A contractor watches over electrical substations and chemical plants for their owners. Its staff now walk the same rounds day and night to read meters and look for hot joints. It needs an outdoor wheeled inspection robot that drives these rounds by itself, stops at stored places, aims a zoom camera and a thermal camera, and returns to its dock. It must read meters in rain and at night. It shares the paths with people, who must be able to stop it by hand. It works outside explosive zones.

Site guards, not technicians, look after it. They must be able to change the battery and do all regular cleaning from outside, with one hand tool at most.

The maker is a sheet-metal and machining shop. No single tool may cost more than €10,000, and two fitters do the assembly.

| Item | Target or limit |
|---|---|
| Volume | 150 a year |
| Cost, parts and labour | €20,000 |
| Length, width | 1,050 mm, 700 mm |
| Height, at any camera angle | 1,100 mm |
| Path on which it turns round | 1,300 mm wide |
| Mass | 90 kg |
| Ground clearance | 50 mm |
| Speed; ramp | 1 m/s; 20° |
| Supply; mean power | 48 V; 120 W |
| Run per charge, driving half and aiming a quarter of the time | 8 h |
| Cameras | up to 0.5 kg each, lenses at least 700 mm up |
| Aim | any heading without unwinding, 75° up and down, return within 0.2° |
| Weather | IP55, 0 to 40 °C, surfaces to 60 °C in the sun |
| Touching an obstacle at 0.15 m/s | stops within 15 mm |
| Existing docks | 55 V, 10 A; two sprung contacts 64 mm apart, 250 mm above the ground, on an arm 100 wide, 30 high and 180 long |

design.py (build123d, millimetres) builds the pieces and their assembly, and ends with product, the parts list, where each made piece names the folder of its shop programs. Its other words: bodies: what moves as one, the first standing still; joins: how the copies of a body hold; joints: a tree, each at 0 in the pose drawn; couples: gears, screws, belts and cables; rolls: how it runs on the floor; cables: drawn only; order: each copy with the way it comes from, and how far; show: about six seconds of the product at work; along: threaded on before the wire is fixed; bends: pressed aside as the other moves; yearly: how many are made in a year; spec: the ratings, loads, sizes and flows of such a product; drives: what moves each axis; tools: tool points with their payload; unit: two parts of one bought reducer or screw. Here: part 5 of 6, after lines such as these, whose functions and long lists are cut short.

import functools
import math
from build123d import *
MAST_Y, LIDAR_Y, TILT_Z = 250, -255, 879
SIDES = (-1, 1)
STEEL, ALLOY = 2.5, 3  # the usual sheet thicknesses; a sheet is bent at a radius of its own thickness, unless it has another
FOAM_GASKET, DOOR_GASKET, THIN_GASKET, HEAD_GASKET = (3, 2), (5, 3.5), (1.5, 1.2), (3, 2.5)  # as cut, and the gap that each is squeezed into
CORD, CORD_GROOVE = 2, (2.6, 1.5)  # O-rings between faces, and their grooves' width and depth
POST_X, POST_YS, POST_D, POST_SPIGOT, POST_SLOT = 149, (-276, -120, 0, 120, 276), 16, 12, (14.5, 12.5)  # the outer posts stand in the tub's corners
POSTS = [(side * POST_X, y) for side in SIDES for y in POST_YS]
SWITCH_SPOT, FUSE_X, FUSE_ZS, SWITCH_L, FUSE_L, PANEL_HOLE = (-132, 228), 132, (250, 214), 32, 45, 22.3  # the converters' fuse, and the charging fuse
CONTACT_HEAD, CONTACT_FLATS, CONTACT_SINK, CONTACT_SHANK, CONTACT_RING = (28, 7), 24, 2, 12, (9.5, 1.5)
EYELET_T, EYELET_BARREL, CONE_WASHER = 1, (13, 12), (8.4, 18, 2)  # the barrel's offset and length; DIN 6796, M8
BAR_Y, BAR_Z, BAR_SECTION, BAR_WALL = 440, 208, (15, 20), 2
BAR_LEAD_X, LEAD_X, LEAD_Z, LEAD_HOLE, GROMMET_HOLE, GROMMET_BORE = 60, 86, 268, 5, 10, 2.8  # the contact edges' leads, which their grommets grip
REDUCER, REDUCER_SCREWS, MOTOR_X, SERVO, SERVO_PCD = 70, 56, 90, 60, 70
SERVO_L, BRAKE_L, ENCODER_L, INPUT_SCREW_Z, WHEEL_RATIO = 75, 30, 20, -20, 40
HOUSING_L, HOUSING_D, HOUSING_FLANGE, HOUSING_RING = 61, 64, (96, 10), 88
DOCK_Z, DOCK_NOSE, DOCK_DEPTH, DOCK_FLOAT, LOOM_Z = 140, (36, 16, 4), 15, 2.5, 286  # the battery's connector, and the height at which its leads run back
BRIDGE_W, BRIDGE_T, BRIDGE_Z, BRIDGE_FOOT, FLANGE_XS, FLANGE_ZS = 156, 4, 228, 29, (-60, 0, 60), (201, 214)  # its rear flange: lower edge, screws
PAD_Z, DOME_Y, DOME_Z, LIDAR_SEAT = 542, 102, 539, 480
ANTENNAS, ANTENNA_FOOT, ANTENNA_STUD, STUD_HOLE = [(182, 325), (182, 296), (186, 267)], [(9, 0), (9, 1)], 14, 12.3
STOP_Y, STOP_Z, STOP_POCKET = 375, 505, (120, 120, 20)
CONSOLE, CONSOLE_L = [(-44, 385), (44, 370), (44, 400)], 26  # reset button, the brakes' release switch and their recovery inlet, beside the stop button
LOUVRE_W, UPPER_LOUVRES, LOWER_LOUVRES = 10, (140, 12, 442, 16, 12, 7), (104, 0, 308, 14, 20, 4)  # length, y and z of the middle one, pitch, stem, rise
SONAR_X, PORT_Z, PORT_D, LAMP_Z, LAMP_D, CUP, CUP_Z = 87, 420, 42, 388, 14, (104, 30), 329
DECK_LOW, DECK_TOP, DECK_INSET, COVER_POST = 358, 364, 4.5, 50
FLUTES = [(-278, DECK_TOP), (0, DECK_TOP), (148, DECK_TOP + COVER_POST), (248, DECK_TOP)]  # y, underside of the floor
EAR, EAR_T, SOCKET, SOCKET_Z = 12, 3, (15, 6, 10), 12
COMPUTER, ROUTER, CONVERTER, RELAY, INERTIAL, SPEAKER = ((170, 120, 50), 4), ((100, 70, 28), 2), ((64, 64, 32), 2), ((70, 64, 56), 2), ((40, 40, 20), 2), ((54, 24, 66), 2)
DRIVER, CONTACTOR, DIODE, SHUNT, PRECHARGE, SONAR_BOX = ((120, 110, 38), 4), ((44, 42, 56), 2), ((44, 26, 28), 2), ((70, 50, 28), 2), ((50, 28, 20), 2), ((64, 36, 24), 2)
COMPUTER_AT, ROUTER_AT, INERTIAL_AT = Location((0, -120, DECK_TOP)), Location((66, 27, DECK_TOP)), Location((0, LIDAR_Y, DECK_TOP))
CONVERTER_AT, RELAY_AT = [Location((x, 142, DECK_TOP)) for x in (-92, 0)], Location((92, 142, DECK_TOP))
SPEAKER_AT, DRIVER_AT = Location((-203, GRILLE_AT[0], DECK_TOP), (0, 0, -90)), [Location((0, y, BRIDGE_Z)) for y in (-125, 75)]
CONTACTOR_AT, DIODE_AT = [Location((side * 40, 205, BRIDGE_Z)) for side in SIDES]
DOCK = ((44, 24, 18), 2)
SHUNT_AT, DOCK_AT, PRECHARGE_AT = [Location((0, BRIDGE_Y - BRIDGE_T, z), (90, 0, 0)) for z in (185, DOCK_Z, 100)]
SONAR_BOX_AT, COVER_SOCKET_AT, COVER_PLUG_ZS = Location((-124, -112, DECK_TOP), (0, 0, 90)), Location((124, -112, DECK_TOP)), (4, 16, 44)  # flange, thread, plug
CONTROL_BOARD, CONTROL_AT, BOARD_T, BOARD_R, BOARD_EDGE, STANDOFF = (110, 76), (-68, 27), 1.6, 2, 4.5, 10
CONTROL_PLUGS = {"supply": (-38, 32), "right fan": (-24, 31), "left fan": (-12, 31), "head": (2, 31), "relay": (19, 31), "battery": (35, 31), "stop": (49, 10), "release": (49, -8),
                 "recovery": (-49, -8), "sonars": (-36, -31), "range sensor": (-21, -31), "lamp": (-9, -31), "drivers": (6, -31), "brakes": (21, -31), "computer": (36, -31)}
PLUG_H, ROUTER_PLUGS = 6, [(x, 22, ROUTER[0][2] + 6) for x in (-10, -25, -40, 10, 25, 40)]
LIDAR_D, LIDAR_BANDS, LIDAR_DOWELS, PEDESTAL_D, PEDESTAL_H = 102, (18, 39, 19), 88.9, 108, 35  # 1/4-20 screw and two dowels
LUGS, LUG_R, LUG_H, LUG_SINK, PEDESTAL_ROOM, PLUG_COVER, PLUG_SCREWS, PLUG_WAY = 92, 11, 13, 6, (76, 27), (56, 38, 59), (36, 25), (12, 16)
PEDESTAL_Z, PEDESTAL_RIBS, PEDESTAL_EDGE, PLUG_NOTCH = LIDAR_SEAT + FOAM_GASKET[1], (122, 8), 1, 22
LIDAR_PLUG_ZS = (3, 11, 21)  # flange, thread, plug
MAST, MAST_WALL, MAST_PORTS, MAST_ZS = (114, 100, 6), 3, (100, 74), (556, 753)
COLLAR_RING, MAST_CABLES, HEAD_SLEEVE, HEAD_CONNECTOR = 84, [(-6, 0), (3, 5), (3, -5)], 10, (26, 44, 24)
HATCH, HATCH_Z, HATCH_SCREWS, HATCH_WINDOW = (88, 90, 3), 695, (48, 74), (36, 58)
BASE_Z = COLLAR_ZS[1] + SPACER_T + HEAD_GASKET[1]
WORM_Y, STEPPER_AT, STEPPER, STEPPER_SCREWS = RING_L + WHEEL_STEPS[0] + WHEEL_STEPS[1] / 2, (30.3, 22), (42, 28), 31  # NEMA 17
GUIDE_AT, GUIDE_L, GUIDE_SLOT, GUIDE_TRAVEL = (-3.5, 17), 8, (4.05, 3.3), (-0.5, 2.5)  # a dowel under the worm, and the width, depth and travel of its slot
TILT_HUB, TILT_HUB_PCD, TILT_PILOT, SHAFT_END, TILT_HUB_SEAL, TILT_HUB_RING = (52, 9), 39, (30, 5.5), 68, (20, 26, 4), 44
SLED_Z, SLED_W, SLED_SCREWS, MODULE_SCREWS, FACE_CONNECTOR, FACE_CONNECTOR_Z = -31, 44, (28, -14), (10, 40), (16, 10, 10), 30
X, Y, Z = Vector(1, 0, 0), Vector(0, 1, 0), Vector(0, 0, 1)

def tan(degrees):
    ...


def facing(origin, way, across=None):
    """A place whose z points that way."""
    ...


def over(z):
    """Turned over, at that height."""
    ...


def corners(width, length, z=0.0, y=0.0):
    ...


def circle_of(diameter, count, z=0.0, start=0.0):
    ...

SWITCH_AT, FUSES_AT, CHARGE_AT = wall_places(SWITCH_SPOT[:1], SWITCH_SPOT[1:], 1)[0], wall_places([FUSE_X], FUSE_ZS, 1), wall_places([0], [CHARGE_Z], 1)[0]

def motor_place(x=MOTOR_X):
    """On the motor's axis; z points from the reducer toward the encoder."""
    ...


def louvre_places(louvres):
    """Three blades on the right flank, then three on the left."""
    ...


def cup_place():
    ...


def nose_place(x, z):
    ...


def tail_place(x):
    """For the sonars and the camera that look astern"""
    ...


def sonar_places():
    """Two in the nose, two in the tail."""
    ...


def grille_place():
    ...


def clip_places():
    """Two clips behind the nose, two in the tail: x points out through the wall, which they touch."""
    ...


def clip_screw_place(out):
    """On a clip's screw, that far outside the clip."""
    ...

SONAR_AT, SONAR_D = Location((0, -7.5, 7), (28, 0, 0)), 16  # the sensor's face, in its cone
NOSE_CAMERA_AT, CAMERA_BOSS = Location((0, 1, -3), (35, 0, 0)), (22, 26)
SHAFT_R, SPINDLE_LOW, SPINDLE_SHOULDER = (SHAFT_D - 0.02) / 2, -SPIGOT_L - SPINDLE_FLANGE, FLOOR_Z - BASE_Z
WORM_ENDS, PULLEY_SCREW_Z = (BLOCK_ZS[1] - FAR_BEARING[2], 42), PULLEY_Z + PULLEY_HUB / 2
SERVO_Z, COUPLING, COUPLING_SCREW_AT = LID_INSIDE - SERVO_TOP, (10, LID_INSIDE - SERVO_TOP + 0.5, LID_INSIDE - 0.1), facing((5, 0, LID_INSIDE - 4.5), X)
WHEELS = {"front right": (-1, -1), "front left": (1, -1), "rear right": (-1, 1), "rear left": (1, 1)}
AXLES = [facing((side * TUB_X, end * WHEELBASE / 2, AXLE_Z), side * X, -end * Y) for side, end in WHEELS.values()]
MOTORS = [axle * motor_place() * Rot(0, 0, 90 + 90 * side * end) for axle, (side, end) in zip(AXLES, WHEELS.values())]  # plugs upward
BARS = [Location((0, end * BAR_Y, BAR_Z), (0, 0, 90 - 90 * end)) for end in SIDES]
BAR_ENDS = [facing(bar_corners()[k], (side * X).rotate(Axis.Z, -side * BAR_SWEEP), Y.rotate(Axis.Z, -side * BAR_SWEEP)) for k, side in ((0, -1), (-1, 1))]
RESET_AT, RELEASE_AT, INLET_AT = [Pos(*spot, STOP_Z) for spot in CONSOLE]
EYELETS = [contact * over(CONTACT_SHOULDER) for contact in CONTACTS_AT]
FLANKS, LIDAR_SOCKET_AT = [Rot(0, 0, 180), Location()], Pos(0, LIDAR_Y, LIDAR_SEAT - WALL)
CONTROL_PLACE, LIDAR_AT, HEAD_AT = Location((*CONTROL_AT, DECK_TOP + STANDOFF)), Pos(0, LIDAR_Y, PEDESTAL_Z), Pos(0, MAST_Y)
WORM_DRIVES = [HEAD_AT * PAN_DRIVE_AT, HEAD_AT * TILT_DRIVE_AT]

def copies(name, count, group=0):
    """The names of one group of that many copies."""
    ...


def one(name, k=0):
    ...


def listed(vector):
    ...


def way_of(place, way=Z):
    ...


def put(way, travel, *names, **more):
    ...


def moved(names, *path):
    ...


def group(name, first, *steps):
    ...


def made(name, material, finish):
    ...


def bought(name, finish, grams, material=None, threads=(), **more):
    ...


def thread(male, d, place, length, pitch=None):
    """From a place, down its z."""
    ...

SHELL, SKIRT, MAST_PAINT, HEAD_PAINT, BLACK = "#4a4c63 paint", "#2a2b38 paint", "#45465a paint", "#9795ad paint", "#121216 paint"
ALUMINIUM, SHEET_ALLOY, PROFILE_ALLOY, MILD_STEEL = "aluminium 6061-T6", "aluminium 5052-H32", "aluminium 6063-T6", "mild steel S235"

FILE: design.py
MADE = [
    (MILD_STEEL, BLACK, "Tub belly", "Tub rim", "Tub rib", "Bumper stay", "Stay foot", "Bar tab", "Rim half", "Cover clip", "Battery clamp"),
    ("structural steel S355", BLACK, "Tub side", "Bumper bar"),
    (SHEET_ALLOY, BLACK, "Battery door"),
    (SHEET_ALLOY, "aluminium", "Battery tray", "Battery bridge", "Deck", "Mast support", "Lidar support", "Antenna plate", "Camera sled", "Hub dish"),
    (ALUMINIUM, "black anodised", "Bearing housing", "Hub"),
    (ALUMINIUM, "aluminium", "Battery runner", "Deck post", "Pan spindle", "Worm bracket", "Tilt hub"),
    (ALUMINIUM, MAST_PAINT, "Lidar pedestal", "Plinth", "Collar"),
    (SHEET_ALLOY, MAST_PAINT, "Mast hatch"),
    (PROFILE_ALLOY, MAST_PAINT, "Mast"),
    (ALUMINIUM, HEAD_PAINT, "Head base", "Head floor", "Drive cheek", "Board cheek", "Thermal face", "Zoom face", "Camera back"),
    (PROFILE_ALLOY, HEAD_PAINT, "Head cover", "Thermal tube", "Zoom tube"),
    ("steel C45", "blackened steel", "Axle"),
    ("case-hardening steel 16MnCr5", "steel", "Worm"),
    ("stainless steel 303", "stainless steel", "Neck", "Tilt shaft", "Wiper shaft"),
    ("stainless spring steel 301", HEAD_PAINT, "Wiper spring"),
    ("copper", "nickel", "Charging contact"),
    ("acetal (POM)", "black plastic", "Charging block"),
    ("acetal (POM)", "#d8d6e2 plastic", "Head spacer"),
    ("rubber EPDM", "black rubber", "Hatch gasket", "Head gasket", "Cassette gasket"),
    ("foam", "black foam", "Tub gasket", "Door gasket", "Pedestal gasket", "Plinth gasket"),
    ("stainless steel 304", "stainless steel", "Bearing keeper"),
    ("ASA", SHELL, "Front cover", "Rear cover", "Upper louvre"),
    ("ASA", SKIRT, "Lower shell", "Lower louvre"),
    ("PA12", SHELL, "Sonar cone", "Camera bezel", "Tail bezel"),
    ("PA12", SKIRT, "Nose cup"),
    ("PA12", MAST_PAINT, "Plug cover"),
    ("PA12", HEAD_PAINT, "Wiper arm", "Blade holder"),
    ("PA12", "dark grey plastic", "Left gutter", "Right gutter", "Left duct", "Right duct", "Fan cowl", "Filter cassette"),
    ("ASA", "#6f6e85 paint", "Thermal hood", "Zoom hood"),
    ("FR4", "green plastic", "Control board", "Head board"),
]
# Screws and nuts are stainless. Screws in metal have a medium thread lock; those of covers and hoods have a nylon patch instead, as liquid lock cracks ASA.
# Those that pass a wall to the weather have a sealing patch under the head.
STAINLESS = {
    "ISO4032 M8": ["Contact nut"], "ISO4035 M12x1": ["Stud nut", "Antenna nut", "Switch nut", "Lidar socket nut"], "ISO7040 M5": ["Floor nut", "Stop nut", "Clamp nut"],
    "ISO4762 M2x5": ["Wiper screw"], "ISO4762 M2x25": ["Servo screw"], "ISO4762 M3x6": ["Sled screw", "Camera screw"],
    "ISO4762 M3x8": ["Control board screw", "Head board screw", "Slip ring screw", "Hood screw"], "ISO4762 M3x12": ["Plug cover screw", "Spindle screw", "Neck screw"],
    "ISO4762 M4x8": ["Bridge screw"], "ISO4762 M4x10": ["Unit screw", "Clip screw", "Flute screw"], "ISO4762 M4x16": ["Block screw"], "ISO4762 M4x35": ["Fan screw"],
    "ISO4762 M5x10": ["Stop screw", "Bar screw"], "ISO4762 M5x16": ["Motor screw"], "ISO4762 M5x20": ["Pedestal screw"],
    "ISO4762 M6x12": ["Stay screw", "Support screw"], "ISO4762 M6x16": ["Deck screw", "Plinth screw"], "ISO4762 M6x20": ["Mast screw"], "ISO4762 M6x25": ["Housing screw"],
    "ISO7380 M3x6": ["Keeper screw"], "ISO7380 M3x8": ["Tilt bracket screw"], "ISO7380 M3x10": ["Stepper screw"], "ISO7380 M3x12": ["Encoder screw", "Pan bracket screw"],
    "ISO7380 M4x8": ["Flange screw"], "ISO7380 M4x10": ["Cover screw"], "ISO7380 M5x10": ["Door screw"], "ISO7380 M6x16": ["Wheel screw"], "ISO7380 M6x45": ["Head screw"],
    "ISO7380 M8x20": ["Hub screw"], "ISO10642 M3x8": ["Hatch screw", "Lid screw", "Tilt hub screw"], "ISO10642 M3x12": ["Cheek screw"],
}
STANDARD = {
    "CLINCH M4": ["Block nut", "Clip nut"], "CLINCH M5": ["Lidar support nut"], "STANDOFF M5x6": ["Door standoff"], "CLINCH M6": ["Flange nut"], "STUD M5x16": ["Floor stud", "Door stud"],
    "ISO4026 M3x3": ["Coupling screw"], "ISO4026 M3x4": ["Pulley set screw"], "ISO4026 M4x4": ["Input set screw"], "ISO4026 M4x10": ["Hub set screw"],
    "ISO2338 4x12": ["Lidar dowel", "Plinth dowel"], "ISO2338 4x16": ["Pedestal dowel"], "ISO2338 4x8": ["Bracket dowel"], "ISO2338 2.5x8": ["Blade pin"], "INSERT M4x6": ["Duct insert"],
    f"ORING {HOUSING_RING}x{CORD}": ["Housing O-ring"], f"ORING {COLLAR_RING}x{CORD}": ["Collar O-ring"], "ORING 4x1": ["Wiper O-ring"],
    f"ORING {TILT_HUB_RING}x{CORD}": ["Tilt hub O-ring"], f"ORING {CONTACT_RING[0]}x{CONTACT_RING[1]}": ["Contact O-ring"],
    "BEARING 6205": ["Wheel bearing outer ring", "Wheel bearing inner ring"], "BEARING 6804": ["Tilt bearing outer ring", "Tilt bearing inner ring"],
    "BEARING 625": ["Near bearing outer ring", "Near bearing inner ring"],
}
REDUCER_NAME = "right-angle planetary reducer 40:1, frame 60, hollow output 20"
SERVO_NAME = "brushless servo motor 48 V 200 W, 0.64 N m, 3000 rpm, frame 60, with spring-applied brake 24 V and encoder 2500 lines"
STEPPER_NAME, WIPER_NAME, LIDAR_NAME = "stepper motor NEMA 17 x 28, 0.13 N m, 0.7 A", "metal-geared micro servo 23 x 12, 5 V 1 W, 0.2 N m", "lidar 16 lines, 12 V 8 W, IP67"
SLIP_RING_NAME, RUBBER = "capsule slip ring 22, 18 ways 2 A, Ethernet", "rubber NBR"
STUD, PANEL_THREAD = [thread(True, 12, (0, 0, 0), ANTENNA_STUD, 1)], [thread(True, 22, (0, 0, 0), 16, 1.5)]
BOUGHT = {
    "Contact edge": bought("safety contact edge 20 x 20, self-adhesive, 8k2, switches at 2, overtravel 13", "black rubber", 105, "rubber EPDM"),
    "Bar cap": bought("end cap for tube 20 x 15 with contact edge", "black plastic", 6, "TPE"),
    "Grommet": bought("sealing grommet 10, for one cable of 3", "black rubber", 1, "rubber EPDM"),
    "Bar bush": bought("cable bush 5 x 15", "black plastic", 0.2, "PA6"),
    "Lidar grommet": bought("split grommet with flanges, for a notch of 12 x 22 and one cable of 4", "black rubber", 6, "rubber EPDM"),
    "Mast grommet": bought("split grommet 36 x 12, for three cables of 4", "black rubber", 14, "rubber EPDM"),
    "Head sleeve": bought("spacer sleeve 6.4 x 10 x 14", "stainless steel", 5, "stainless steel 304"),
    "Tolerance ring": bought("tolerance ring 20 x 22 x 10, slips at 6 N m", "stainless steel", 1.6, "spring steel", flexible=True),
    "Shaft bush": bought("cable bush 10 x 5", "black plastic", 0.2, "PA6"),
    "Drain valve": bought("duckbill drain grommet 10", "black rubber", 1, "rubber EPDM"),
    "Cover sleeve": bought("flanged compression limiter M4 x 2.5", "stainless steel", 0.6, "stainless steel 304"),
    "Hood sleeve": bought("flanged compression limiter M3 x 3", "stainless steel", 0.2, "stainless steel 304"),
    "Reset button": bought("push button 12, one make contact, 24 V, IP67", "blue plastic", 10, threads=STUD),
    "Release switch": bought("key switch 12, two changeover contacts, 24 V 4 A, IP65", "nickel", 20, threads=STUD),
    "Recovery inlet": bought("panel plug M12, two poles, 24 V 4 A, with screw cap, IP67", "nickel", 18, threads=STUD),
    "Contact eyelet": bought("angled ring terminal M8 for 2.5 mm2, tinned", "nickel", 3, "copper"),
    "Contact washer": bought("conical spring washer DIN 6796 M8, free height 2.6", "zinc steel", 3, "spring steel"),
    "Main switch": bought("battery isolator switch with thermal circuit breaker 60 V 40 A, IP67", "black plastic", 70, threads=PANEL_THREAD),
    **{f"{name} fuse": bought(f"panel fuse holder 22, IP67, with fuse 10 x 38, 60 V {amps} A", "black plastic", 40, threads=PANEL_THREAD) for name, amps in (("Converter", 10), ("Charging", 16))},
    **{name: bought("panel nut M22 x 1.5", "nickel", 8, threads=[thread(False, 22, (0, 0, 5), 5, 1.5)]) for name in ("Ring nut", "Button nut", "Cover socket nut")},
    "Reducer": bought(REDUCER_NAME, "aluminium", 1050, threads=[*[thread(False, 6, p, 15) for p in corners(REDUCER_SCREWS, REDUCER_SCREWS, -STEEL)],
                                                                *[thread(False, 5, motor_place() * Pos(p), 12) for p in circle_of(SERVO_PCD, 4, start=45)]]),
    "Reducer output": bought(REDUCER_NAME, "steel", 280),
    "Reducer input": bought(REDUCER_NAME, "steel", 150, threads=[thread(False, 4, facing((-12, 0, INPUT_SCREW_Z), -X), 5)]),
    "Wheel motor": bought(SERVO_NAME, "black paint", 700),
    "Wheel rotor": bought(SERVO_NAME, "steel", 280),
    "Wheel brake": bought(SERVO_NAME, "blackened steel", 340),
    "Wheel encoder": bought(SERVO_NAME, "black plastic", 60),
    "Housing circlip": bought("circlip DIN 472 52 x 2", "blackened steel", 8, "spring steel", flexible=True),
    "Wheel seal": bought("shaft seal DIN 3760 32 x 45 x 7", "black rubber", 9, RUBBER),
    "Key": bought("parallel key DIN 6885 A 6 x 6 x 30", "steel", 8, "steel C45"),
    "Hub washer": bought("tempered washer DIN 6340 M8", "zinc steel", 11, "alloy steel 42CrMo4"),
    "Tyre": bought("block-tread tyre 310 x 105 - 6, foam-filled", "#16161a rubber", 1750, "rubber"),
    "Battery": bought("lithium iron phosphate battery 48 V 25 Ah with protection circuit (BMS), fuse 60 A and thermistor", "#27407a plastic", 11000),
    "Battery connector": bought("floating blind-mate drawer connector 60 V, 2 x 75 A, 3 x 20 A and signal poles, floats by 2.5", "black plastic", 50),
    "Battery pad": bought("self-adhesive foam corner 28 wide, with slip film", "dark grey foam", 8, "foam"),
    "Door pad": bought("self-adhesive rubber angle 40 wide, 2.5 thick", "black rubber", 6, "rubber EPDM"),
    "Upper filter": bought("open-cell filter foam 136 x 12 x 8", "black foam", 0.6, "foam"),
    "Lower filter": bought("washable open-cell filter foam 110 x 52 x 10", "black foam", 2, "foam"),
    "Cassette screw": bought("knurled thumb screw DIN 653 M4 x 12", "stainless steel", 6, "stainless steel 303", [thread(True, 4, (0, 0, 0), 12)]),
    "Grille vent": bought("self-adhesive acoustic vent membrane 54, IP65", "black foam", 0.3, "foam"),
    "Servo driver": bought("dual servo driver 48 V, 2 x 15 A peak, CAN with switchable terminator, safe torque off", "black paint", 450),
    "Contactor": bought("contactor 48 V 80 A with mirror contact, coil 24 V", "black plastic", 190),
    "Precharge resistor": bought("aluminium-clad resistor 47 ohm, for 60 V", "aluminium", 35),
    "Shunt regulator": bought("shunt regulator with braking resistor, clamps at 58 V, 15 A peak", "aluminium", 160),
    "Charging diode": bought("ideal diode module 60 V 20 A", "aluminium", 55),
    "Range sensor": bought("optical distance sensor M12, 24 V 0.5 W", "black plastic", 20, threads=[thread(True, 12, (0, 0, 0), 30, 1)]),
    "Seam tape": bought("self-adhesive foam tape 2.5 x 1.5", "black foam", 2, "foam"),
    "Seam seal": bought("self-adhesive closed-cell foam tape 12 x 3", "black foam", 12, "foam"),
    "Cover tape": bought("self-adhesive closed-cell foam tape 7 x 5", "black foam", 3, "foam"),
    "Duct tape": bought("self-adhesive foam tape 2.5 x 3", "black foam", 0.3, "foam"),
    "Computer": bought("fanless computer 12 V 35 W", "black paint", 1200),
    "Router": bought("4G and Wi-Fi router with Ethernet switch, 12 V 6 W", "dark grey paint", 260),
    "Converter 24 V": bought("DC converter 48 V to 24 V 5 A", "aluminium", 220),
    "Converter 12 V": bought("DC converter 48 V to 12 V 8 A", "aluminium", 220),
    "Safety relay": bought("configurable two-channel safety relay 24 V 2 W, force-guided contacts 4 A, inputs for stop button, two 8k2 edges, reset, muting and feedback", "yellow plastic", 220),
    "Inertial unit": bought("inertial unit 12 V 0.5 W, CAN", "#b5482a paint", 45),
    "Speaker": bought("boxed speaker 12 V 5 W with amplifier", "black plastic", 110),
    "Fan": bought("fan 60 x 25, 24 V 2 W", "black plastic", 55),
    "Board pillar": bought("hexagon pillar M3 x 10, male and female", "brass", 2, "brass C360", [thread(True, 3, (0, 0, 0), 6), thread(False, 3, (0, 0, STANDOFF), 7.5)]),
    "Cover pillar": bought("hexagon pillar M4 x 50, male and female", "brass", 17, "brass C360", [thread(True, 4, (0, 0, 0), 6), thread(False, 4, (0, 0, COVER_POST), 10)]),
    "Sonar": bought("sealed ultrasonic transducer 16, 40 kHz", "black plastic", 8),
    "Sonar controller": bought("ultrasonic controller for four transducers, 24 V 1.5 W, outputs 0 to 10 V", "black plastic", 55),
    "Cover socket": bought("panel socket 22, 19 poles", "nickel", 25, threads=[*PANEL_THREAD, thread(True, 20, (0, 0, COVER_PLUG_ZS[1]), 12, 1)]),
    "Cover plug": bought("keyed cable plug, 19 poles", "black plastic", 25, threads=[thread(False, 20, over(COVER_PLUG_ZS[0] + 2), 10, 1)]),
    "Lidar socket": bought("panel socket M12, 8 poles", "nickel", 12, threads=[*STUD, thread(True, 12, (0, 0, LIDAR_PLUG_ZS[1]), 8, 1)]),
    "Lidar plug": bought("angled cable plug M12, 8 poles", "black plastic", 10, threads=[thread(False, 12, over(LIDAR_PLUG_ZS[0] + 1), 7, 1)]),
    "Head connector": bought("keyed in-line connector, 18 poles, in a self-adhesive holder", "black plastic", 25),
    "Face connector": bought("keyed in-line connector, 6 poles, in a self-adhesive holder", "white plastic", 2),
    **{f"{name} camera": bought("USB camera module 5 V 1 W, sealed lens 14", "black plastic", 15) for name in ("Nose", "Docking")},
    "Status lamp": bought("panel LED 14, 24 V 0.2 W", "dark grey plastic", 3),
    "Microphone dome": bought("weatherproof microphone 12 V 0.2 W, stud M12", "#060608 plastic", 45, threads=[thread(True, 12, (0, 0, 0), 10, 1)]),
    "Black antenna": bought("rod antenna 4G, stud M12", "black plastic", 45, threads=STUD),
    "White antenna": bought("glass-fibre antenna 2.4 and 5 GHz, stud M12", "#e6e4f0 plastic", 50, threads=STUD),
    "Stop button": bought("emergency stop button 22, two break contacts, IP65", "red plastic", 50, threads=PANEL_THREAD),
    "Lidar base": bought(LIDAR_NAME, MAST_PAINT, 300, threads=[thread(False, 6.35, over(0), 9, 1.27)]),
    "Lidar window": bought(LIDAR_NAME, "#050507 plastic", 380),
    "Lidar cap": bought(LIDAR_NAME, MAST_PAINT, 150),
    "Lidar screw": bought("socket cap screw 1/4-20 x 5/8", "stainless steel", 6, threads=[thread(True, 6.35, (0, 0, 0), 15.9, 1.27)]),
    "Pan bearing outer ring": bought("ball bearing 6007-2RS", "steel", 105, "bearing steel 100Cr6"),
    "Pan bearing inner ring": bought("ball bearing 6007-2RS", "steel", 50, "bearing steel 100Cr6"),
    "Pan spring": bought("wave spring for bearing preload 54 x 61, free height 4, 300 N at 1.5", "blackened steel", 3, "spring steel"),
    "Pan shim": bought("shim washer DIN 988 50 x 62 x 0.5", "steel", 4, "spring steel"),
    "Far bearing outer ring": bought("ball bearing 605-2RS", "steel", 2.5, "bearing steel 100Cr6"),
    "Far bearing inner ring": bought("ball bearing 605-2RS", "steel", 1, "bearing steel 100Cr6"),
    "Worm shim": bought("shim washer DIN 988 10 x 16 x 0.2", "steel", 0.2, "spring steel"),
    "Tilt key": bought("parallel key DIN 6885-3 A 5 x 3 x 10", "steel", 1, "steel C45"),
    "Tilt circlip": bought("circlip DIN 471 20 x 1.2", "blackened steel", 1.3, "spring steel", flexible=True),
    "Base circlip": bought("circlip DIN 472 62 x 2", "blackened steel", 11, "spring steel", flexible=True),
    "Neck circlip": bought("circlip DIN 471 35 x 1.5", "blackened steel", 4, "spring steel", flexible=True),
    "Pan seal": bought("shaft seal DIN 3760 42 x 55 x 7", "black rubber", 12, RUBBER),
    "Tilt seal": bought("shaft seal DIN 3760 20 x 28 x 4", "black rubber", 2, RUBBER),
    "Tilt hub seal": bought("shaft seal DIN 3760 20 x 26 x 4", "black rubber", 1.5, RUBBER),
    "Cheek O-ring": bought("O-ring 148 x 1.5", "black rubber", 1, RUBBER),
    "Head vent": bought("screw-in membrane vent M8, with its seal, IP67", "black plastic", 1, "PA6", [thread(True, 8, (0, 0, 0), 8)]),
    "Worm wheel": bought("throated worm wheel, module 0.8, 60 teeth, for a right-handed one-start worm of 12, bore 20", "bronze", 140, "phosphor bronze"),
    "Slip ring": bought(SLIP_RING_NAME, "black plastic", 25),
    "Slip ring rotor": bought(SLIP_RING_NAME, "black plastic", 5),
    "Encoder ring": bought("magnetic encoder ring 20 x 36", "dark grey plastic", 18),
    "Encoder head": bought("absolute encoder read head 5 V 0.3 W", "black plastic", 4),
    "Stepper": bought(STEPPER_NAME, "black paint", 144, threads=[thread(False, 3, p, 5) for p in corners(STEPPER_SCREWS, STEPPER_SCREWS)]),
    "Stepper shaft": bought(STEPPER_NAME, "steel", 6),
    "Motor pulley": bought("timing pulley GT2, 16 teeth, bore 5", "aluminium", 3, threads=[thread(False, 3, facing((6.5, 0, PULLEY_SCREW_Z), X), 4)]),
    "Worm pulley": bought("timing pulley GT2, 32 teeth, bore 5", "aluminium", 8, threads=[thread(False, 3, facing((6.5, 0, PULLEY_SCREW_Z), X), 4)]),
    "Belt": bought("timing belt GT2 112 x 6", "black rubber", 1, "rubber CR"),
    "Germanium window": bought("germanium window 40 x 2.5, coated", "#85839b paint", 17, "glass"),
    "Glass window": bought("glass window 46 x 3, coated", "#8f8da6 paint", 12, "glass"),
    "White lamp": bought("sealed LED lamp 16, 24 V 2 W", "#8f8da6 plastic", 4),
    "Infrared lamp": bought("sealed infrared LED lamp 12, 24 V 1 W", "#8f8da6 plastic", 3),
    "Thermal camera": bought("thermal camera core 384 x 288, 24 V 2 W, Ethernet", "black paint", 170, threads=[thread(False, 3, Pos(0, y) * over(SLED_Z), 6) for y in MODULE_SCREWS]),
    "Zoom camera": bought("zoom camera block 30x, 1920 x 1080, 24 V 5 W, Ethernet", "dark grey paint", 300, threads=[thread(False, 3, Pos(0, y) * over(SLED_Z), 6) for y in MODULE_SCREWS]),
    "Wiper servo": bought(WIPER_NAME, "black plastic", 14),
    "Wiper spline": bought(WIPER_NAME, "brass", 1),
    "Wiper coupling": bought("servo-to-shaft coupling, spline 4.8 to shaft 4", "aluminium", 2, "aluminium 6061-T6", [thread(False, 3, COUPLING_SCREW_AT, 3)]),
    "Wiper bush": bought("sintered bronze bush 4 x 5.5 x 6", "bronze", 0.5, "sintered bronze"),
    "Servo spacer": bought("spacer sleeve 2.2 x 4 x 18", "aluminium", 0.4, "aluminium 6061-T6"),
    "Wiper blade": bought("wiper rubber 42, with flip neck", "#77758c rubber", 1, "rubber EPDM"),
}
PIECES = {name: entry for material, finish, *names in MADE for one_name in names for name, entry in made(one_name, material, finish).items()}
PIECES |= {name: {"bought": standard, "finish": "stainless steel"} for standard, names in STAINLESS.items() for name in names}
PIECES |= {name: {"bought": standard} for standard, names in STANDARD.items() for name in names} | BOUGHT
for hood in ("Thermal hood", "Zoom hood"):
    PIECES[hood]["inside"] = BLACK
PIECES["Wiper spring"]["flexible"] = True


def rings(name, k):
    return [one(f"{name} bearing outer ring", k), one(f"{name} bearing inner ring", k)]


def wheel_steps(k):
    """Gearmotor from inside the tub, axle from outside."""
    out, middle, shaft = way_of(AXLES[k]), way_of(AXLES[k], X), way_of(MOTORS[k])
    return [group(f"gearmotor {k + 1}", [one(name, k) for name in ("Reducer", "Reducer output", "Reducer input")],
                  put(shaft, 40, *[one(name, k) for name in ("Wheel motor", "Wheel rotor", "Wheel brake", "Wheel encoder")]), put(shaft, 130, copies("Motor screw", 4, k)),
                  put(way_of(MOTORS[k], -X), 35, one("Input set screw", k))),
            moved(f"@gearmotor {k + 1}", -45 * out, 200 * Z),
            group(f"axle {k + 1}", one("Axle", k), put(-out, 75, rings("Wheel", 2 * k)), put(out, 60, rings("Wheel", 2 * k + 1)), put(out, 100, one("Bearing housing", k)),
                  put(-out, 60, one("Housing circlip", k)), put(-out, 50, one("Housing O-ring", k)), put(out, 45, one("Wheel seal", k)),
                  put(middle, 10, one("Key", 2 * k)), moved(one("Key", 2 * k + 1), 4 * middle, 40 * out),
                  put(out, 45, one("Hub", k)), put(out, 15, one("Hub washer", k)), put(out, 30, one("Hub screw", k))),
            put(out, 50, f"@axle {k + 1}"), put(out, 100, copies("Housing screw", 4, k))]


def tyre_steps(k):
    out = way_of(AXLES[k])
    return [group(f"wheel {k + 1}", one("Tyre", k), put(-out, 60, one("Rim half", 2 * k)), put(out, 60, one("Rim half", 2 * k + 1))),
            put(out, 110, f"@wheel {k + 1}"), put(out, 60, one("Hub dish", k)), put(out, 70, copies("Wheel screw", 6, k))]


def bumper_steps(k):
    out = SIDES[k] * Y
    return [*[step for n in (2 * k, 2 * k + 1) for step in (group(f"stay {n + 1}", one("Bumper stay", n), put(out, 10, one("Stay foot", n))), put(out, 20, f"@stay {n + 1}"))],
            put(-out, 45, copies("Stay screw", 4, k)), put(out, 10, one("Grommet", k)),
            group(f"bumper {k + 1}", one("Bumper bar", k), put(-out, 10, copies("Bar tab", 2, k)), put(-out, 20, one("Bar bush", k)), put(out, 20, one("Contact edge", k)),
                  *[put(way_of(BARS[k] * end), 20, one("Bar cap", 2 * k + n)) for n, end in enumerate(BAR_ENDS)]),
            put(out, 20, f"@bumper {k + 1}"), put(-out, 30, copies("Bar screw", 4, k))]


def worm_drive_group(k):
    along, away, up = (way_of(WORM_DRIVES[k], way) for way in (Z, X, Y))
    return group(f"worm drive {k + 1}", one("Worm bracket", k), put(-up, 10, one("Bracket dowel", k)), put(along, 60, rings("Far", k)), put(along, 60, one("Worm", k)), put(along, 20, rings("Near", k)),
                 put(along, 20, one("Worm shim", k)), put(along, 20, one("Bearing keeper", k)), put(along, 20, copies("Keeper screw", 2, k)),
                 moved([one("Stepper", k), one("Stepper shaft", k)], -2.2 * along, 4.5 * up, -20 * along, 50 * up), put(along, 25, copies("Stepper screw", 4, k)),
                 put(along, 15, one("Motor pulley", k), one("Worm pulley", k)), put(away, 30, one("Pulley set screw", k), one("Pulley set screw", k + 2)),
                 {"put": [one("Belt", k)], "in_place": "wound"})  # a closed belt, laid on with the stepper slid in and then tensioned


def mesh_steps(k, name):
    """The drive's dowel drops into its slot; the worm then slides up to its wheel, is set to the backlash by a gauge, and is clamped from outside."""
    away, up = (way_of(WORM_DRIVES[k], way) for way in (X, Y))
    return [moved(f"@worm drive {k + 1}", (GUIDE_TRAVEL[1] - 0.1) * away, GUIDE_SLOT[1] * up, 90 * away), put(-up, 20, copies(f"{name} bracket screw", 2))]


def cheek_steps(k):
    return [put(-SIDES[k] * X, 12, rings("Tilt", k), one("Cheek O-ring", k)), put(SIDES[k] * X, 10, one("Tilt seal", k))]


def sonar_steps(*ks):
    return [step for k in ks for place in [sonar_places()[k]]
            for step in (group(f"sonar {k + 1}", one("Sonar cone", k), put(way_of(place * SONAR_AT), 25, one("Sonar", k))), put(-way_of(place), 30, f"@sonar {k + 1}"))]


def cassette_steps(k):
    return [group(f"cassette {k + 1}", one("Filter cassette", k), put(Z, 70, one("Cassette gasket", k)), put(SIDES[k] * X, 20, one("Lower filter", k))),
            put(-Z, 70, f"@cassette {k + 1}"), put(-Z, 20, copies("Cassette screw", 2, k))]


def housing_steps(k, name, *face_steps):
    out = SIDES[k] * X
    return [group(f"{name} hub", one("Tilt hub", k), put(-out, 10, one("Tilt hub seal", k), one("Tilt hub O-ring", k))),
            group(f"{name} housing", f"{name} tube-1", moved(f"@{name} hub", 8 * out, 110 * Y), put(-out, 20, copies("Tilt hub screw", 4, k)),
                  *[put(-out, 15, "Stop screw-1"), put(out, 15, "Stop nut-1")] * (name == "Thermal")),
            put(out, 20, f"@{name} housing"), moved(one("Tilt key", k), 14 * out, 110 * Y), put(Y, 70, one("Hub set screw", k)), moved(one("Tilt circlip", k), 8 * out, 110 * Y),
            group(f"{name} sled", one("Camera back", k), put(-Y, 10, one("Camera sled", k)), put(-Y, 15, copies("Sled screw", 2, k)), put(Z, 70, f"{name} camera-1"),
                  put(-Z, 15, copies("Camera screw", 2, k))),
            put(Y, 150, f"@{name} sled"), group(f"{name} front", f"{name} face-1", *face_steps), put(-Y, 45, f"@{name} front"),
            put(-Z, 15, copies("Lid screw", 4, k)[::2]), put(Z, 15, copies("Lid screw", 4, k)[1::2]), put(Z, 100, f"{name} hood-1"),
            put(Z, 35, copies("Hood sleeve", 3, k)), put(Z, 35, copies("Hood screw", 3, k))]


def assembly_order():
    nose, cup, lamp = (way_of(place) for place in (nose_place(0, PORT_Z), cup_place(), nose_place(0, LAMP_Z)))
    tail, cover_screws = way_of(tail_place(0)), [way_of(clip * clip_screw_place(0)) for clip in clip_places()]
    louvres = lambda name, sizes: [put(way_of(place), 30, one(f"{name} louvre", k)) for k, place in enumerate(louvre_places(sizes))]
    outlets = [moved(one("Upper filter", k), -(UPPER_LOUVRES[4] + 5) * way_of(place), -120 * Z) for k, place in enumerate(louvre_places(UPPER_LOUVRES))]
    sleeves = lambda flutes, clips: [put(Z, 180, [one("Cover sleeve", k) for k in flutes]), *[put(cover_screws[k], 15, one("Cover sleeve", 2 * len(FLUTES) + k)) for k in clips]]
    screws = lambda flutes, clips: [put(Z, 180, [one("Flute screw", k) for k in flutes]), *[put(cover_screws[k], 15, one("Cover screw", k)) for k in clips]]
    front, rear = (range(6), (0, 1)), ((6, 7), (2, 3))
    return [
        {"put": ["Tub belly-1"]}, put(-Z, 20, copies("Floor stud", 6)), put(-Y, 10, copies("Door standoff", 6), copies("Block nut", 2)),
        *[step for k in (0, 1) for step in (group(f"tub side {k + 1}", one("Tub side", k), put(-Z, 10, copies("Flange nut", len(POST_YS), k))), put(SIDES[k] * X, 40, f"@tub side {k + 1}"))],
        put(Z, 220, copies("Tub rib", 4)), put(Z, 10, copies("Tub rim", 2)), put(-Z, 10, copies("Drain valve", 2)), *bumper_steps(0), *bumper_steps(1),
        *[step for k in range(4) for step in wheel_steps(k)],
        put(Y, 50, "Main switch-1", "Converter fuse-1", "Charging fuse-1"), *[moved(one("Ring nut", k), -48 * Y, side * 30 * X) for k, side in enumerate((1, -1, -1))],
        put(Z, 230, "Battery tray-1"), put(Z, 230, copies("Battery runner", 2)), put(Z, 230, copies("Floor nut", 4)),
        group("bridge", "Battery bridge-1", put(-Z, 160, copies("Battery pad", 2)), put(Z, 20, copies("Servo driver", 2), "Contactor-1", "Charging diode-1"),
              put(Z, 70, copies("Bridge screw", 12)), put(-Y, 30, "Shunt regulator-1", "Precharge resistor-1", "Battery connector-1"), put(-Y, 40, copies("Bridge screw", 6, 2))),
        moved("@bridge", 14 * Z, -36 * Y, 220 * Z), put(Z, 230, copies("Floor nut", 2, 2)), put(Y, 15, copies("Flange screw", 3)),
        put(Y, 40, "Charging block-1"), put(Y, 40, copies("Block screw", 2)),
        *[step for k in (0, 1) for step in (group(f"contact {k + 1}", one("Charging contact", k), put(-Y, 30, one("Contact O-ring", k))), put(Y, 40, f"@contact {k + 1}"))],
        *[put(-Y, 30, copies(f"Contact {name}", 2)) for name in ("eyelet", "washer", "nut")],
        *[group(f"{name} duct", f"{name} duct-1", put(-Z, 10, copies("Duct insert", 2, k))) for k, name in enumerate(("Right", "Left"))],
        group("lower shell", "Lower shell-1", put(Z, 90, "@Right duct"), put(Z, 90, "@Left duct"), *louvres("Lower", LOWER_LOUVRES), put(cup, 25, "Nose cup-1"), put(cup, 50, "Range sensor-1"), put(-cup, 35, "Stud nut-1"),
              put(Z, 10, copies("Duct tape", 2)), put(Z, 15, "Seam seal-1"), put(Z, 10, "Seam tape-1")),
        put(Z, 20, "Tub gasket-1"), put(Z, 30, "@lower shell"), put(Z, 90, copies("Deck post", len(POSTS))),
        group("deck", "Deck-1", put(Z, 25, "Cover socket-1"), put(-Z, 20, "Cover socket nut-1")), put(Z, 30, "@deck"), put(Z, 30, copies("Deck screw", len(POSTS))),
        *[step for k, way in enumerate(cover_screws) for step in (group(f"clip {k + 1}", one("Cover clip", k), put(-way, 8, one("Clip nut", k))), put(Z, 20, f"@clip {k + 1}"))],
        put(Z, 20, "Computer-1", "Router-1", "Converter 24 V-1", "Converter 12 V-1", "Safety relay-1", "Inertial unit-1", "Speaker-1", copies("Fan", 2), copies("Board pillar", 4),
            "Sonar controller-1", copies("Cover pillar", 2)),
        put(Z, 20, copies("Fan cowl", 2)), put(Z, 80, copies("Unit screw", 18), copies("Fan screw", 4), copies("Clip screw", 4), "Control board-1"), put(Z, 70, copies("Control board screw", 4)),
        group("lidar support", "Lidar support-1", put(-Z, 10, copies("Lidar support nut", 4)), put(Z, 20, "Lidar socket-1"), put(-Z, 15, "Lidar socket nut-1")),
        put(Z, 80, "Mast support-1"), put(Z, 80, "@lidar support"), put(Z, 190, copies("Support screw", 8)),
        # The rear cover, the mast and the head go on, and are plugged, while the deck is still open from the front.
        group("gutter", "Left gutter-1", put(-X, 10, "Right gutter-1"), put(-Y, 10, "Cover tape-1")),
        group("rear cover", "Rear cover-1", put(-Z, 190, "@gutter"), put(Z, 90, copies("Black antenna", 2), copies("White antenna", 4), "Stop button-1", "Reset button-1", "Release switch-1", "Recovery inlet-1"),
              put(-Z, 20, copies("Antenna plate", 2)), put(-Z, 45, copies("Antenna nut", 6), "Button nut-1", copies("Switch nut", 3)),
              *sonar_steps(2, 3), put(-tail, 15, "Tail bezel-1"), put(-tail, 15, "Docking camera-1")),
        put(Z, 190, "@rear cover"), *sleeves(*rear), *screws(*rear),
        group("mast", "Plinth-1", put(Z, 40, "Mast grommet-1"), put(Z, 30, "Mast-1"), put(-Z, 30, copies("Mast screw", 4), copies("Plinth dowel", 2), "Plinth gasket-1")),
        put(Z, 20, "@mast"), put(-Z, 30, copies("Plinth screw", 4)), put(Z, 15, "Collar-1"), put(Z, 15, "Collar O-ring-1"), put(Z, 15, "Head spacer-1"),
        put(Z, 20, copies("Head sleeve", 4)), put(Z, 15, "Head gasket-1"),
        # Each pan bearing is pressed on by its inner ring, with the neck's top on the anvil.
        group("neck", "Neck-1", put(-Z, 45, rings("Pan", 0))),
        group("pan bearing", "Head base-1", put(-Z, 65, "@neck"), *[put(-Z, 30, name) for name in ("Pan shim-1", "Base circlip-1", "Pan shim-2", "Pan spring-1")],
              put(-Z, 30, rings("Pan", 1)), put(Z, 25, "Pan seal-1"),
              put(-Z, 15, "Neck circlip-1"), put(-Z, 95, "Pan spindle-1"), put(-Z, 20, copies("Spindle screw", 4), "Slip ring-1", "Slip ring rotor-1"), put(-Z, 40, copies("Slip ring screw", 3))),
        put(Z, 55, "@pan bearing"), put(Z, 90, copies("Head screw", 4)),
        put(X, 10, "Hatch gasket-1"), group("hatch", "Mast hatch-1", put(-X, 10, "Head connector-1")), put(X, 30, "@hatch"), put(X, 15, copies("Hatch screw", 4)),
        group("head floor", "Head floor-1", put(-Z, 15, "Head vent-1")),
        put(Z, 45, "@head floor"), put(Z, 60, copies("Neck screw", 6)), put(Z, 50, "Encoder ring-1"), put(Z, 50, "Encoder head-1"), put(Z, 55, copies("Encoder screw", 2)),
        put(Z, 45, "Worm wheel-1"), put(Z, 15, "Tolerance ring-1"), worm_drive_group(0), *mesh_steps(0, "Pan"),
        worm_drive_group(1), group("tilt wheel", "Worm wheel-2", put(-X, 15, "Tolerance ring-2")),
        group("tilt shaft", "Tilt shaft-1", put(-Y, 10, "Shaft bush-1"), put(X, 55, "@tilt wheel"), put(-X, 45, "Encoder ring-2")),
        group("drive cheek", "Drive cheek-1", *cheek_steps(1), put(-X, 40, "@tilt shaft"), *mesh_steps(1, "Tilt")),
        put(X, 120, "@drive cheek"), put(X, 20, copies("Cheek screw", 6, 1)[:2]),
        group("board cheek", "Board cheek-1", *cheek_steps(0), put(X, 15, "Encoder head-2", "Head board-1"), put(X, 20, copies("Encoder screw", 2, 1), copies("Head board screw", 4))),
        put(-X, 50, "@board cheek"), put(-X, 20, copies("Cheek screw", 2)), put(Z, 100, "Head cover-1"),
        put(-X, 20, copies("Cheek screw", 6)[2:]), put(X, 20, copies("Cheek screw", 6, 1)[2:]),
        *housing_steps(0, "Thermal", put(-Y, 10, "Germanium window-1")),
        *housing_steps(1, "Zoom", put(-Y, 20, "Glass window-1", "White lamp-1", "Infrared lamp-1", "Wiper O-ring-1"), put(-Y, 10, "Wiper bush-1"),
                       group("wiper shaft", "Wiper coupling-1", put(-Y, 10, "Wiper shaft-1"), put(X, 10, "Coupling screw-1")),
                       put(Y, 25, "@wiper shaft"), put(Y, 10, copies("Servo spacer", 2), "Face connector-1"), put(Y, 25, "Wiper servo-1", "Wiper spline-1"),
                       put(Y, 50, copies("Servo screw", 2)), put(-Y, 15, "Wiper arm-1"),
                       group("wiper", "Blade holder-1", put(Y, 10, "Wiper blade-1"), put(-Y, 10, "Wiper spring-1"), put(X, 12, "Blade pin-1")), put(-Y, 15, "@wiper"), put(-Y, 15, "Wiper screw-1")),
        group("front cover", "Front cover-1", *louvres("Upper", UPPER_LOUVRES), *outlets, put(-way_of(grille_place()), 10, "Grille vent-1"), *sonar_steps(0, 1),
              put(-nose, 15, "Camera bezel-1"), put(-way_of(nose_place(0, PORT_Z) * NOSE_CAMERA_AT), 15, "Nose camera-1"), put(lamp, 20, "Status lamp-1"), put(Z, 15, "Microphone dome-1"), put(-Z, 15, "Stud nut-2")),
        # The cover's plug and the lidar's are mated on their service loops, before each is set down.
        put(Z, 20, "Cover plug-1"), moved("@front cover", 150 * Z, -640 * Y), *sleeves(*front), *screws(*front),
        group("lidar", "Lidar pedestal-1", put(Z, 15, copies("Lidar dowel", 2)), put(-Z, 15, copies("Pedestal dowel", 2)),
              put(Z, 15, "Lidar base-1", "Lidar window-1", "Lidar cap-1"), put(-Z, 50, "Lidar screw-1", "Lidar grommet-1"), put(Y, 25, "Plug cover-1"), put(Y, 50, copies("Plug cover screw", 2))),
        put(Z, 70, "Pedestal gasket-1", "Lidar plug-1"), put(Z, 70, "@lidar"), put(Z, 100, copies("Pedestal screw", 4)),
        *[step for k in range(4) for step in tyre_steps(k)], *cassette_steps(0), *cassette_steps(1),
        put(Y, 650, "Battery-1"), put(Y, 10, "Door gasket-1"),
        group("door", "Battery door-1", put(Y, 20, copies("Door stud", 4)), put(-Y, 20, copies("Battery clamp", 2)), put(-Y, 20, copies("Clamp nut", 4)), put(-Y, 40, copies("Door pad", 2))),
        put(Y, 90, "@door"), put(Y, 15, copies("Door screw", 6)),
    ]


def pairs(names, other, how):
    """Joins each of the copies to one other, or to its own."""
    return [[name, other if isinstance(other, str) else other[k * len(other) // len(names)], how] for k, name in enumerate(names)]


JOINS = [
    *pairs([*copies("Tub side", 2), *copies("Tub rim", 2)], "Tub belly-1", "weld"), *[join for side in copies("Tub side", 2) for join in pairs(copies("Tub rim", 2), side, "weld")],
    *pairs(copies("Flange nut", len(POSTS)), copies("Tub side", 2), "press"), *pairs([*copies("Floor stud", 6), *copies("Door standoff", 6), *copies("Block nut", 2)], "Tub belly-1", "press"),
    *pairs(copies("Tub rib", 4), "Tub belly-1", "weld"), *pairs(copies("Tub rib", 4), copies("Tub rim", 2), "weld"),
    *pairs(copies("Stay foot", 4), copies("Bumper stay", 4), "weld"), *pairs(copies("Bar tab", 4), copies("Bumper bar", 2), "weld"),
    *pairs(copies("Clip nut", 4), copies("Cover clip", 4), "press"), *pairs(copies("Door stud", 4), "Battery door-1", "press"), *pairs(copies("Door pad", 2), copies("Battery clamp", 2), "glue"),
    *pairs(copies("Upper filter", 6), copies("Upper louvre", 6), "press"), *pairs(copies("Lower filter", 2), copies("Filter cassette", 2), "press"),
    *pairs(copies("Cassette gasket", 2), copies("Filter cassette", 2), "glue"), *pairs(copies("Duct insert", 4), ["Right duct-1", "Left duct-1"], "press"),
    *pairs([*copies("Sonar cone", 2, 1), "Tail bezel-1"], "Rear cover-1", "glue"), ["Docking camera-1", "Tail bezel-1", "glue"],
    *pairs(copies("Bracket dowel", 2), copies("Worm bracket", 2), "press"), *pairs(copies("Tilt hub seal", 2), copies("Tilt hub", 2), "press"),
    *pairs(copies("Plinth dowel", 2), "Plinth-1", "press"), *pairs(copies("Lidar support nut", 4), "Lidar support-1", "press"),
    *pairs(copies("Contact edge", 2), copies("Bumper bar", 2), "glue"), *pairs(copies("Bar cap", 4), copies("Bumper bar", 2), "press"), *pairs(copies("Battery pad", 2), "Battery bridge-1", "glue"),
    *pairs(copies("Wheel bearing inner ring", 8), copies("Axle", 4), "press"), *pairs(copies("Wheel bearing outer ring", 8), copies("Bearing housing", 4), "press"),
    *pairs(copies("Wheel seal", 4), copies("Bearing housing", 4), "press"), *pairs(copies("Rim half", 8), copies("Tyre", 4), "press"),
    *pairs([*copies("Lower louvre", 6), "Nose cup-1", "Seam tape-1", "Seam seal-1", "Right duct-1", "Left duct-1"], "Lower shell-1", "glue"),
    *pairs(copies("Duct tape", 2), ["Right duct-1", "Left duct-1"], "glue"), ["Right gutter-1", "Left gutter-1", "glue"],
    *[[name, f"{side} gutter-1", "glue"] for name in ("Rear cover-1", "Cover tape-1") for side in ("Right", "Left")],

    *pairs([*copies("Upper louvre", 6), *copies("Sonar cone", 2), "Camera bezel-1", "Status lamp-1", "Grille vent-1"], "Front cover-1", "glue"),
    *pairs(copies("Sonar", 4), copies("Sonar cone", 4), "glue"), ["Nose camera-1", "Camera bezel-1", "glue"], *pairs([*copies("Lidar dowel", 2), *copies("Pedestal dowel", 2)], "Lidar pedestal-1", "press"),
    ["Mast grommet-1", "Plinth-1", "press"], ["Head connector-1", "Mast hatch-1", "glue"],
    *pairs(copies("Tolerance ring", 2), copies("Worm wheel", 2), "press"), *pairs(copies("Tolerance ring", 2), ["Pan spindle-1", "Tilt shaft-1"], "press"),
    *pairs(["Pan bearing outer ring-1", "Pan seal-1"], "Head base-1", "press"), *pairs(copies("Pan bearing inner ring", 2), "Neck-1", "press"),
    *[join for name in ("Tilt bearing outer ring", "Tilt seal") for join in pairs(copies(name, 2), ["Board cheek-1", "Drive cheek-1"], "press")],
    # the tilt bearings sit in a retaining compound that lets go under a puller
    *pairs([*copies("Tilt bearing inner ring", 2), "Shaft bush-1"], "Tilt shaft-1", "glue"), *pairs(copies("Bar bush", 2), copies("Bumper bar", 2), "glue"), *pairs(copies("Encoder ring", 2), ["Pan spindle-1", "Tilt shaft-1"], "glue"),
    *[join for name in ("Near", "Far") for ring, seat in (("outer", "Worm bracket"), ("inner", "Worm")) for join in pairs(copies(f"{name} bearing {ring} ring", 2), copies(seat, 2), "press")],
    ["Germanium window-1", "Thermal face-1", "glue"], *pairs(["Glass window-1", "White lamp-1", "Infrared lamp-1", "Wiper bush-1", "Face connector-1"], "Zoom face-1", "glue"),
    ["Wiper blade-1", "Blade holder-1", "glue"], ["Blade pin-1", "Blade holder-1", "glue"], ["Wiper coupling-1", "Wiper spline-1", "press"],
]
BODIES = {
    "frame": ["Tub belly-1"],
    **{f"{name} wheel": [*[one(piece, k) for piece in ("Axle", "Hub", "Hub washer", "Hub screw", "Reducer output", "Tyre", "Hub dish")], *copies("Wheel screw", 6, k),
                         *[copy for piece in ("Key", "Wheel bearing inner ring", "Rim half") for copy in copies(piece, 2, k)]] for k, name in enumerate(WHEELS)},
    **{f"{name} rotor": [one(piece, k) for piece in ("Wheel rotor", "Reducer input", "Input set screw")] for k, name in enumerate(WHEELS)},
    "pan": [copy for piece, count in {"Neck": 1, "Neck circlip": 1, "Pan bearing inner ring": 2, "Head floor": 1, "Neck screw": 6, "Encoder head": 2, "Encoder screw": 4,
                                      "Head vent": 1, "Cheek O-ring": 2, "Bracket dowel": 2,
                                      "Worm bracket": 2, "Pan bracket screw": 2, "Tilt bracket screw": 2, "Worm shim": 2, "Far bearing outer ring": 2, "Near bearing outer ring": 2, "Bearing keeper": 2, "Keeper screw": 4,
                                      "Stepper": 2, "Stepper screw": 8, "Belt": 2, "Drive cheek": 1, "Board cheek": 1, "Head cover": 1, "Cheek screw": 12, "Head board": 1,
                                      "Head board screw": 4, "Tilt bearing outer ring": 2, "Tilt seal": 2}.items() for copy in copies(piece, count)],
    "tilt": ["Worm wheel-2", "Tolerance ring-2", "Encoder ring-2", "Stop screw-1", "Stop nut-1", "Wiper O-ring-1",
             *[f"{name} {piece}-1" for name in ("Thermal", "Zoom") for piece in ("tube", "face", "camera", "hood")],
             *[copy for piece, count in {"Tilt shaft": 1, "Shaft bush": 1, "Tilt bearing inner ring": 2, "Tilt hub": 2, "Hub set screw": 2, "Tilt hub screw": 8, "Germanium window": 1, "Glass window": 1,
                                         "White lamp": 1, "Infrared lamp": 1, "Camera back": 2, "Lid screw": 8, "Camera sled": 2, "Sled screw": 4, "Camera screw": 4, "Wiper servo": 1,
                                         "Servo screw": 2, "Servo spacer": 2, "Wiper bush": 1, "Face connector": 1, "Tilt key": 2, "Tilt circlip": 2, "Hood sleeve": 6,
                                         "Hood screw": 6, "Tilt hub seal": 2, "Tilt hub O-ring": 2}.items() for copy in copies(piece, count)]],
    **{f"{name} worm": [*[one(piece, k) for piece in ("Worm", "Worm pulley", "Near bearing inner ring", "Far bearing inner ring")], one("Pulley set screw", k + 2)] for k, name in enumerate(("pan", "tilt"))},
    **{f"{name} rotor": [one(piece, k) for piece in ("Stepper shaft", "Motor pulley", "Pulley set screw")] for k, name in enumerate(("pan", "tilt"))},
    "slip ring": ["Slip ring rotor-1"],
    "wiper": ["Wiper spline-1", "Wiper coupling-1", "Coupling screw-1", "Wiper shaft-1", "Wiper arm-1", "Wiper spring-1", "Wiper screw-1", "Blade holder-1", "Blade pin-1", "Wiper blade-1"],
}


def cable(d, colour, *way):
    """A cable over corner points, bent at a little over three diameters; a body's name among them holds for the points after it."""
    bodies, points = [], []
    for item in ("frame", *way):
        if isinstance(item, str):
            body = item
        else:
            bodies, points = bodies + [body], points + [Vector(item)]
    ways = [(b - a).normalized() for a, b in zip(points, points[1:])]
    through = [(bodies[0], points[0], ways[0])]
    for body, corner, before, after in zip(bodies[1:], points[1:], ways, ways[1:]):
        back = 3.2 * d * tan(before.get_angle(after) / 2)
        through += [(body, corner - before * back, before), (body, corner + after * back, after)]
    through.append((bodies[-1], points[-1], ways[-1]))
    return {"d": d, "finish": f"{colour} rubber", "through": [[body, listed(at), listed(way)] for body, at, way in through]}


def lead(place, length):
    """The start of a cable that leaves a place along its z."""
    return [place.position, place.position + way_of(place) * length]


def socket(unit, at, row, x, length=17):
    return lead(at * facing((x, row * (unit[0][1] / 2 + SOCKET[1] / 2), SOCKET_Z), row * Y), length)


def board_plug(place, spot, length):
    return lead(place * Pos(*spot, BOARD_T + PLUG_H), length)


def head(*points):
    return [Vector(p) + Y * MAST_Y for p in points]


def battery_lead(x, y):
    """From the back of the battery's connector, up ahead of the bridge and back over the drivers, as far as y."""
    start = lead(DOCK_AT * Pos(x, 0, DOCK[0][2]), 34)
    return [*start, (x, start[1].Y, LOOM_Z), (x, y, LOOM_Z)]


def precharge_lead(side, z):
    """Up beside the units on the bridge's leg, to the height z."""
    start = lead(PRECHARGE_AT * Pos(side * 10, 0, PRECHARGE[0][2]), 19)
    return [*start, *[(side * 62, start[1].Y, level) for level in (start[1].Z, z)]]


def terminal(place, length, x, z, out):
    """The start of a cable on the back of a panel unit."""
    return lead(place * Pos(x, -z) * over(-length), out)


def pole(x, y, out):
    """The start of a cable on the contactor's top."""
    return lead(CONTACTOR_AT * Pos(x, y, CONTACTOR[0][2]), out)


def tub_cables():
    (front, rear), level = DRIVER_AT, BRIDGE_Z + SOCKET_Z
    minus, plus = (lead(eyelet * Pos(0, *EYELET_BARREL), 20) for eyelet in EYELETS)
    link = lambda x: [*socket(DRIVER, front, 1, x), (x, -35, level + 30), (x, -15, level + 30), *socket(DRIVER, rear, -1, x)[::-1]]
    runs = [cable(4.5, "red", *battery_lead(-15, 140), (-110, 170, LOOM_Z), *terminal(SWITCH_AT, SWITCH_L, -5, -2, 24)[::-1]),
            cable(4.5, "red", *terminal(SWITCH_AT, SWITCH_L, 5, 1, 22), (-120, 232, 266), *pole(-12, 0, 32)[::-1]),
            cable(4.5, "red", *pole(12, 0, 21), (0, 160, 305), *socket(DRIVER, rear, 1, 0, 27)[::-1]),
            cable(4.5, "black", *battery_lead(15, -60), (40, -30, LOOM_Z), (40, 0, LOOM_Z), *socket(DRIVER, rear, -1, 40)[::-1]),
            *[cable(d, colour, *link(x)) for d, colour, x in ((4.5, "red", 0), (4.5, "black", 20), (4, "grey", -20))],
            cable(4, "red", *socket(SHUNT, SHUNT_AT, 1, 0, 27), socket(DRIVER, front, -1, 0)[0]),
            cable(3, "red", *precharge_lead(-1, 305), *pole(-12, -10, 21)[::-1]),
            cable(3, "red", *terminal(SWITCH_AT, SWITCH_L, -2, 6, 20), (-110, 238, 272), (100, 242, 272), *terminal(FUSES_AT[0], FUSE_L, -5, 0, 19)[::-1]),
            cable(3.5, "red", *plus, (127, 226, 244), *terminal(FUSES_AT[1], FUSE_L, -5, 0, 21)[::-1]),
            cable(3.5, "red", *terminal(FUSES_AT[1], FUSE_L, 5, 0, 28), (100, 238, level), *socket(DIODE, DIODE_AT, 1, 10)[::-1]),
            cable(3.5, "red", *battery_lead(9, 236), *socket(DIODE, DIODE_AT, 1, -10, 12)[::-1]),
            cable(3.5, "black", *battery_lead(-9, 230), *minus[::-1])]
    for (side, end), motor in zip(WHEELS.values(), MOTORS):
        power, encoder = (lead(motor * facing((x, 0, z), X), length) for x, z, length in ((SERVO / 2 + 10, SERVO_L - 15, level - 195), (24, SERVO_L + BRAKE_L + 9, 73)))
        to_power, to_encoder = (socket(DRIVER, DRIVER_AT[end > 0], end, side * x, length)[::-1] for x, length in ((40, 23), (20, 17)))
        turn = to_encoder[0].Y + end * 20
        runs += [cable(6, "orange", *power, (power[0].X, to_power[0].Y, level), *to_power),
                 cable(4, "green", *encoder, (power[0].X, turn, encoder[1].Z), (side * 20, turn, encoder[1].Z), *to_encoder)]
    return runs


def to_board(name, z, x=0.0):
    """The end of a cable that comes down on the control board from the height z."""
    return board_plug(CONTROL_PLACE * Pos(x, 0), CONTROL_PLUGS[name], z - DECK_TOP - STANDOFF - BOARD_T - PLUG_H)[::-1]


def stop_cables():
    """What the safety relay reads and what it switches."""
    front, rear = (lambda x: socket(RELAY, RELAY_AT, -1, x)[::-1]), (lambda x: socket(RELAY, RELAY_AT, 1, x, 28)[::-1])
    edge = lambda end: [(end * x, end * y, z) for x, y, z in ((BAR_LEAD_X, BAR_Y + BAR_SECTION[0] / 2, BAR_Z), (BAR_LEAD_X, 418, BAR_Z), (LEAD_X, 356, LEAD_Z), (LEAD_X, 245, LEAD_Z))]
    reset, release, chain, inlet = (terminal(place, CONSOLE_L, x, 0, out) for place, x, out in ((RESET_AT, 0, 70), (RELEASE_AT, -2, 53), (RELEASE_AT, 2, 62), (INLET_AT, 0, 35)))
    runs = [cable(4, "yellow", (0, STOP_Y, STOP_Z - 40), (0, STOP_Y, 420), (50, 300, 400), *rear(-20)),
            cable(3, "black", *edge(1), (112, 205, 320), *rear(20)),
            cable(3, "black", *edge(-1), (-LEAD_X, -245, 322), (72, 90, 322), *front(-20)),
            cable(3, "yellow", *reset, (64, 300, 394), *rear(-4)),
            cable(3, "yellow", *chain, (76, 300, 400), *rear(4)),
            cable(3, "yellow", *release, (-25, 320, release[1].Z), (-25, 90, release[1].Z), *to_board("release", release[1].Z)),
            cable(3, "red", *inlet, (-60, 320, inlet[1].Z), (-60, 120, inlet[1].Z), *to_board("recovery", inlet[1].Z)),
            cable(4, "yellow", *pole(0, -13, 26), (88, 90, 310), *front(-4)),
            cable(3, "yellow", *socket(DRIVER, DRIVER_AT[1], -1, -40), (-40, 0, 305), (96, 90, 305), *front(4)),
            cable(3, "red", *precharge_lead(1, 314), (108, 90, 314), *front(16)),
            cable(3, "red", *pole(12, 10, 38), (116, 90, 322), *front(24)),
            *[cable(4, "yellow", *lead(RELAY_AT * Pos(0, y, RELAY[0][2]), 16), *to_board(name, DECK_TOP + RELAY[0][2] + 16)) for name, y in (("relay", 10), ("stop", -10))]]
    for k, motor in enumerate(MOTORS):
        coil, x = lead(motor * facing((27, 0, SERVO_L + BRAKE_L / 2), X), 108 + 3 * k), -62 + 3 * k
        runs.append(cable(2.5, "orange", *coil, (x, -30, coil[1].Z), (x, -30, 412), *to_board("brakes", 412, k - 1.5)))
    return runs


def cover_cables():
    """The front cover's five leads run in a service loop to its plug; from the socket they go on under the deck."""
    plug, under = COVER_SOCKET_AT * Pos(0, 0, COVER_PLUG_ZS[2]), COVER_SOCKET_AT * over(-20)
    nose = [*[place * SONAR_AT * over(-13) for place in sonar_places()[:2]], nose_place(0, PORT_Z) * NOSE_CAMERA_AT * over(-28), nose_place(0, LAMP_Z) * over(-16)]
    starts = [[*lead(place, 16), (124 + 4 * k, -335, 418), (140 + 4 * k, -230, 436)] for k, place in enumerate(nose)]
    starts.append([(0, DOME_Y, DOME_Z - 10), (0, DOME_Y, 490), (110, -175, 455), (156, -175, 440)])
    ends = [*[[(-178, y, 330), *socket(SONAR_BOX, SONAR_BOX_AT, 1, 6 + 8 * k, 33)[::-1]] for k, y in enumerate((-106, -98))],
            [(60, -35, 330), *socket(COMPUTER, COMPUTER_AT, 1, 60, 22)[::-1]], [(-77, -30, 330), (-77, -30, 404), *to_board("lamp", 404)],
            [(20, -35, 330), *socket(COMPUTER, COMPUTER_AT, 1, 20, 22)[::-1]]]
    return [run for k, (spot, start, end) in enumerate(zip(circle_of(7, 5), starts, ends))
            for run in (cable(3, "grey", *start, (140 + 4 * k, 0, 440), (116 - 4 * k, 0, 440), *lead(plug * Pos(spot), 32)[::-1]), cable(3, "grey", *lead(under * Pos(spot), 14), *end))]


def tail_cables():
    """From the two sonars and the camera in the tail, forward under the mast's support."""
    runs = [cable(3, "grey", *lead(place * SONAR_AT * over(-13), 20), (-70 + 5 * k, 330, 452), (-70 + 5 * k, 150, 452), (-91, 8 * k - 106, 452), *socket(SONAR_BOX, SONAR_BOX_AT, -1, 6 + 8 * k, 12)[::-1])
            for k, place in enumerate(sonar_places()[2:])]
    return runs + [cable(3, "grey", *lead(tail_place(0) * over(-28), 12), (-50, 340, 420), (-50, 90, 438), (-60, -35, 438), *socket(COMPUTER, COMPUTER_AT, 1, -60, 22)[::-1])]


def lidar_cables():
    """Its lead lies in a service loop inside the pedestal."""
    lidar_z, way_z, loop_z = PEDESTAL_Z + PEDESTAL_H + 10, PEDESTAL_Z + PLUG_WAY[1], LIDAR_SEAT + 12
    loop = [(0, 57, lidar_z), (0, 72, lidar_z), (0, 72, way_z), (0, 18, way_z), (27, 18, way_z), (27, -26, loop_z), (-27, -26, loop_z), (-27, 0, loop_z), (-7.5, 0, loop_z)]
    return [cable(4, "black", *[Vector(p) + LIDAR_Y * Y for p in loop]),
            cable(4, "black", *lead(LIDAR_SOCKET_AT * over(-ANTENNA_STUD), 33), (20, -205, 410), *socket(COMPUTER, COMPUTER_AT, -1, 20, 22)[::-1])]


def mast_cables():
    """The slip ring's leads hang in a service loop, and meet those from the deck on the hatch."""
    back, low = MAST[0] / 2 + THIN_GASKET[1] - HEAD_CONNECTOR[2], HATCH_Z - HEAD_CONNECTOR[1] / 2
    ends = [to_board("head", 430), *[[(66 + x, 90, 425), *socket(ROUTER, ROUTER_AT, 1, x, 25)[::-1]] for x in (10, -10)]]
    runs = []
    for spot, y, colour, end in zip(MAST_CABLES, (0, 8, -8), ("grey", "blue", "blue"), ends):
        runs += [cable(4, colour, *head((*spot, BASE_Z + SPINDLE_LOW - 30), (*spot, 712), (-40, y, 680), (-40, y, 610), (15, y, 610), (15, y, HATCH_Z), (back, y, HATCH_Z))),
                 cable(4, colour, *head((back + 8, y, low), (back + 8, y, 645), (12, y, 595), (*spot, 580), (*spot, 450)), *end)]
    return runs
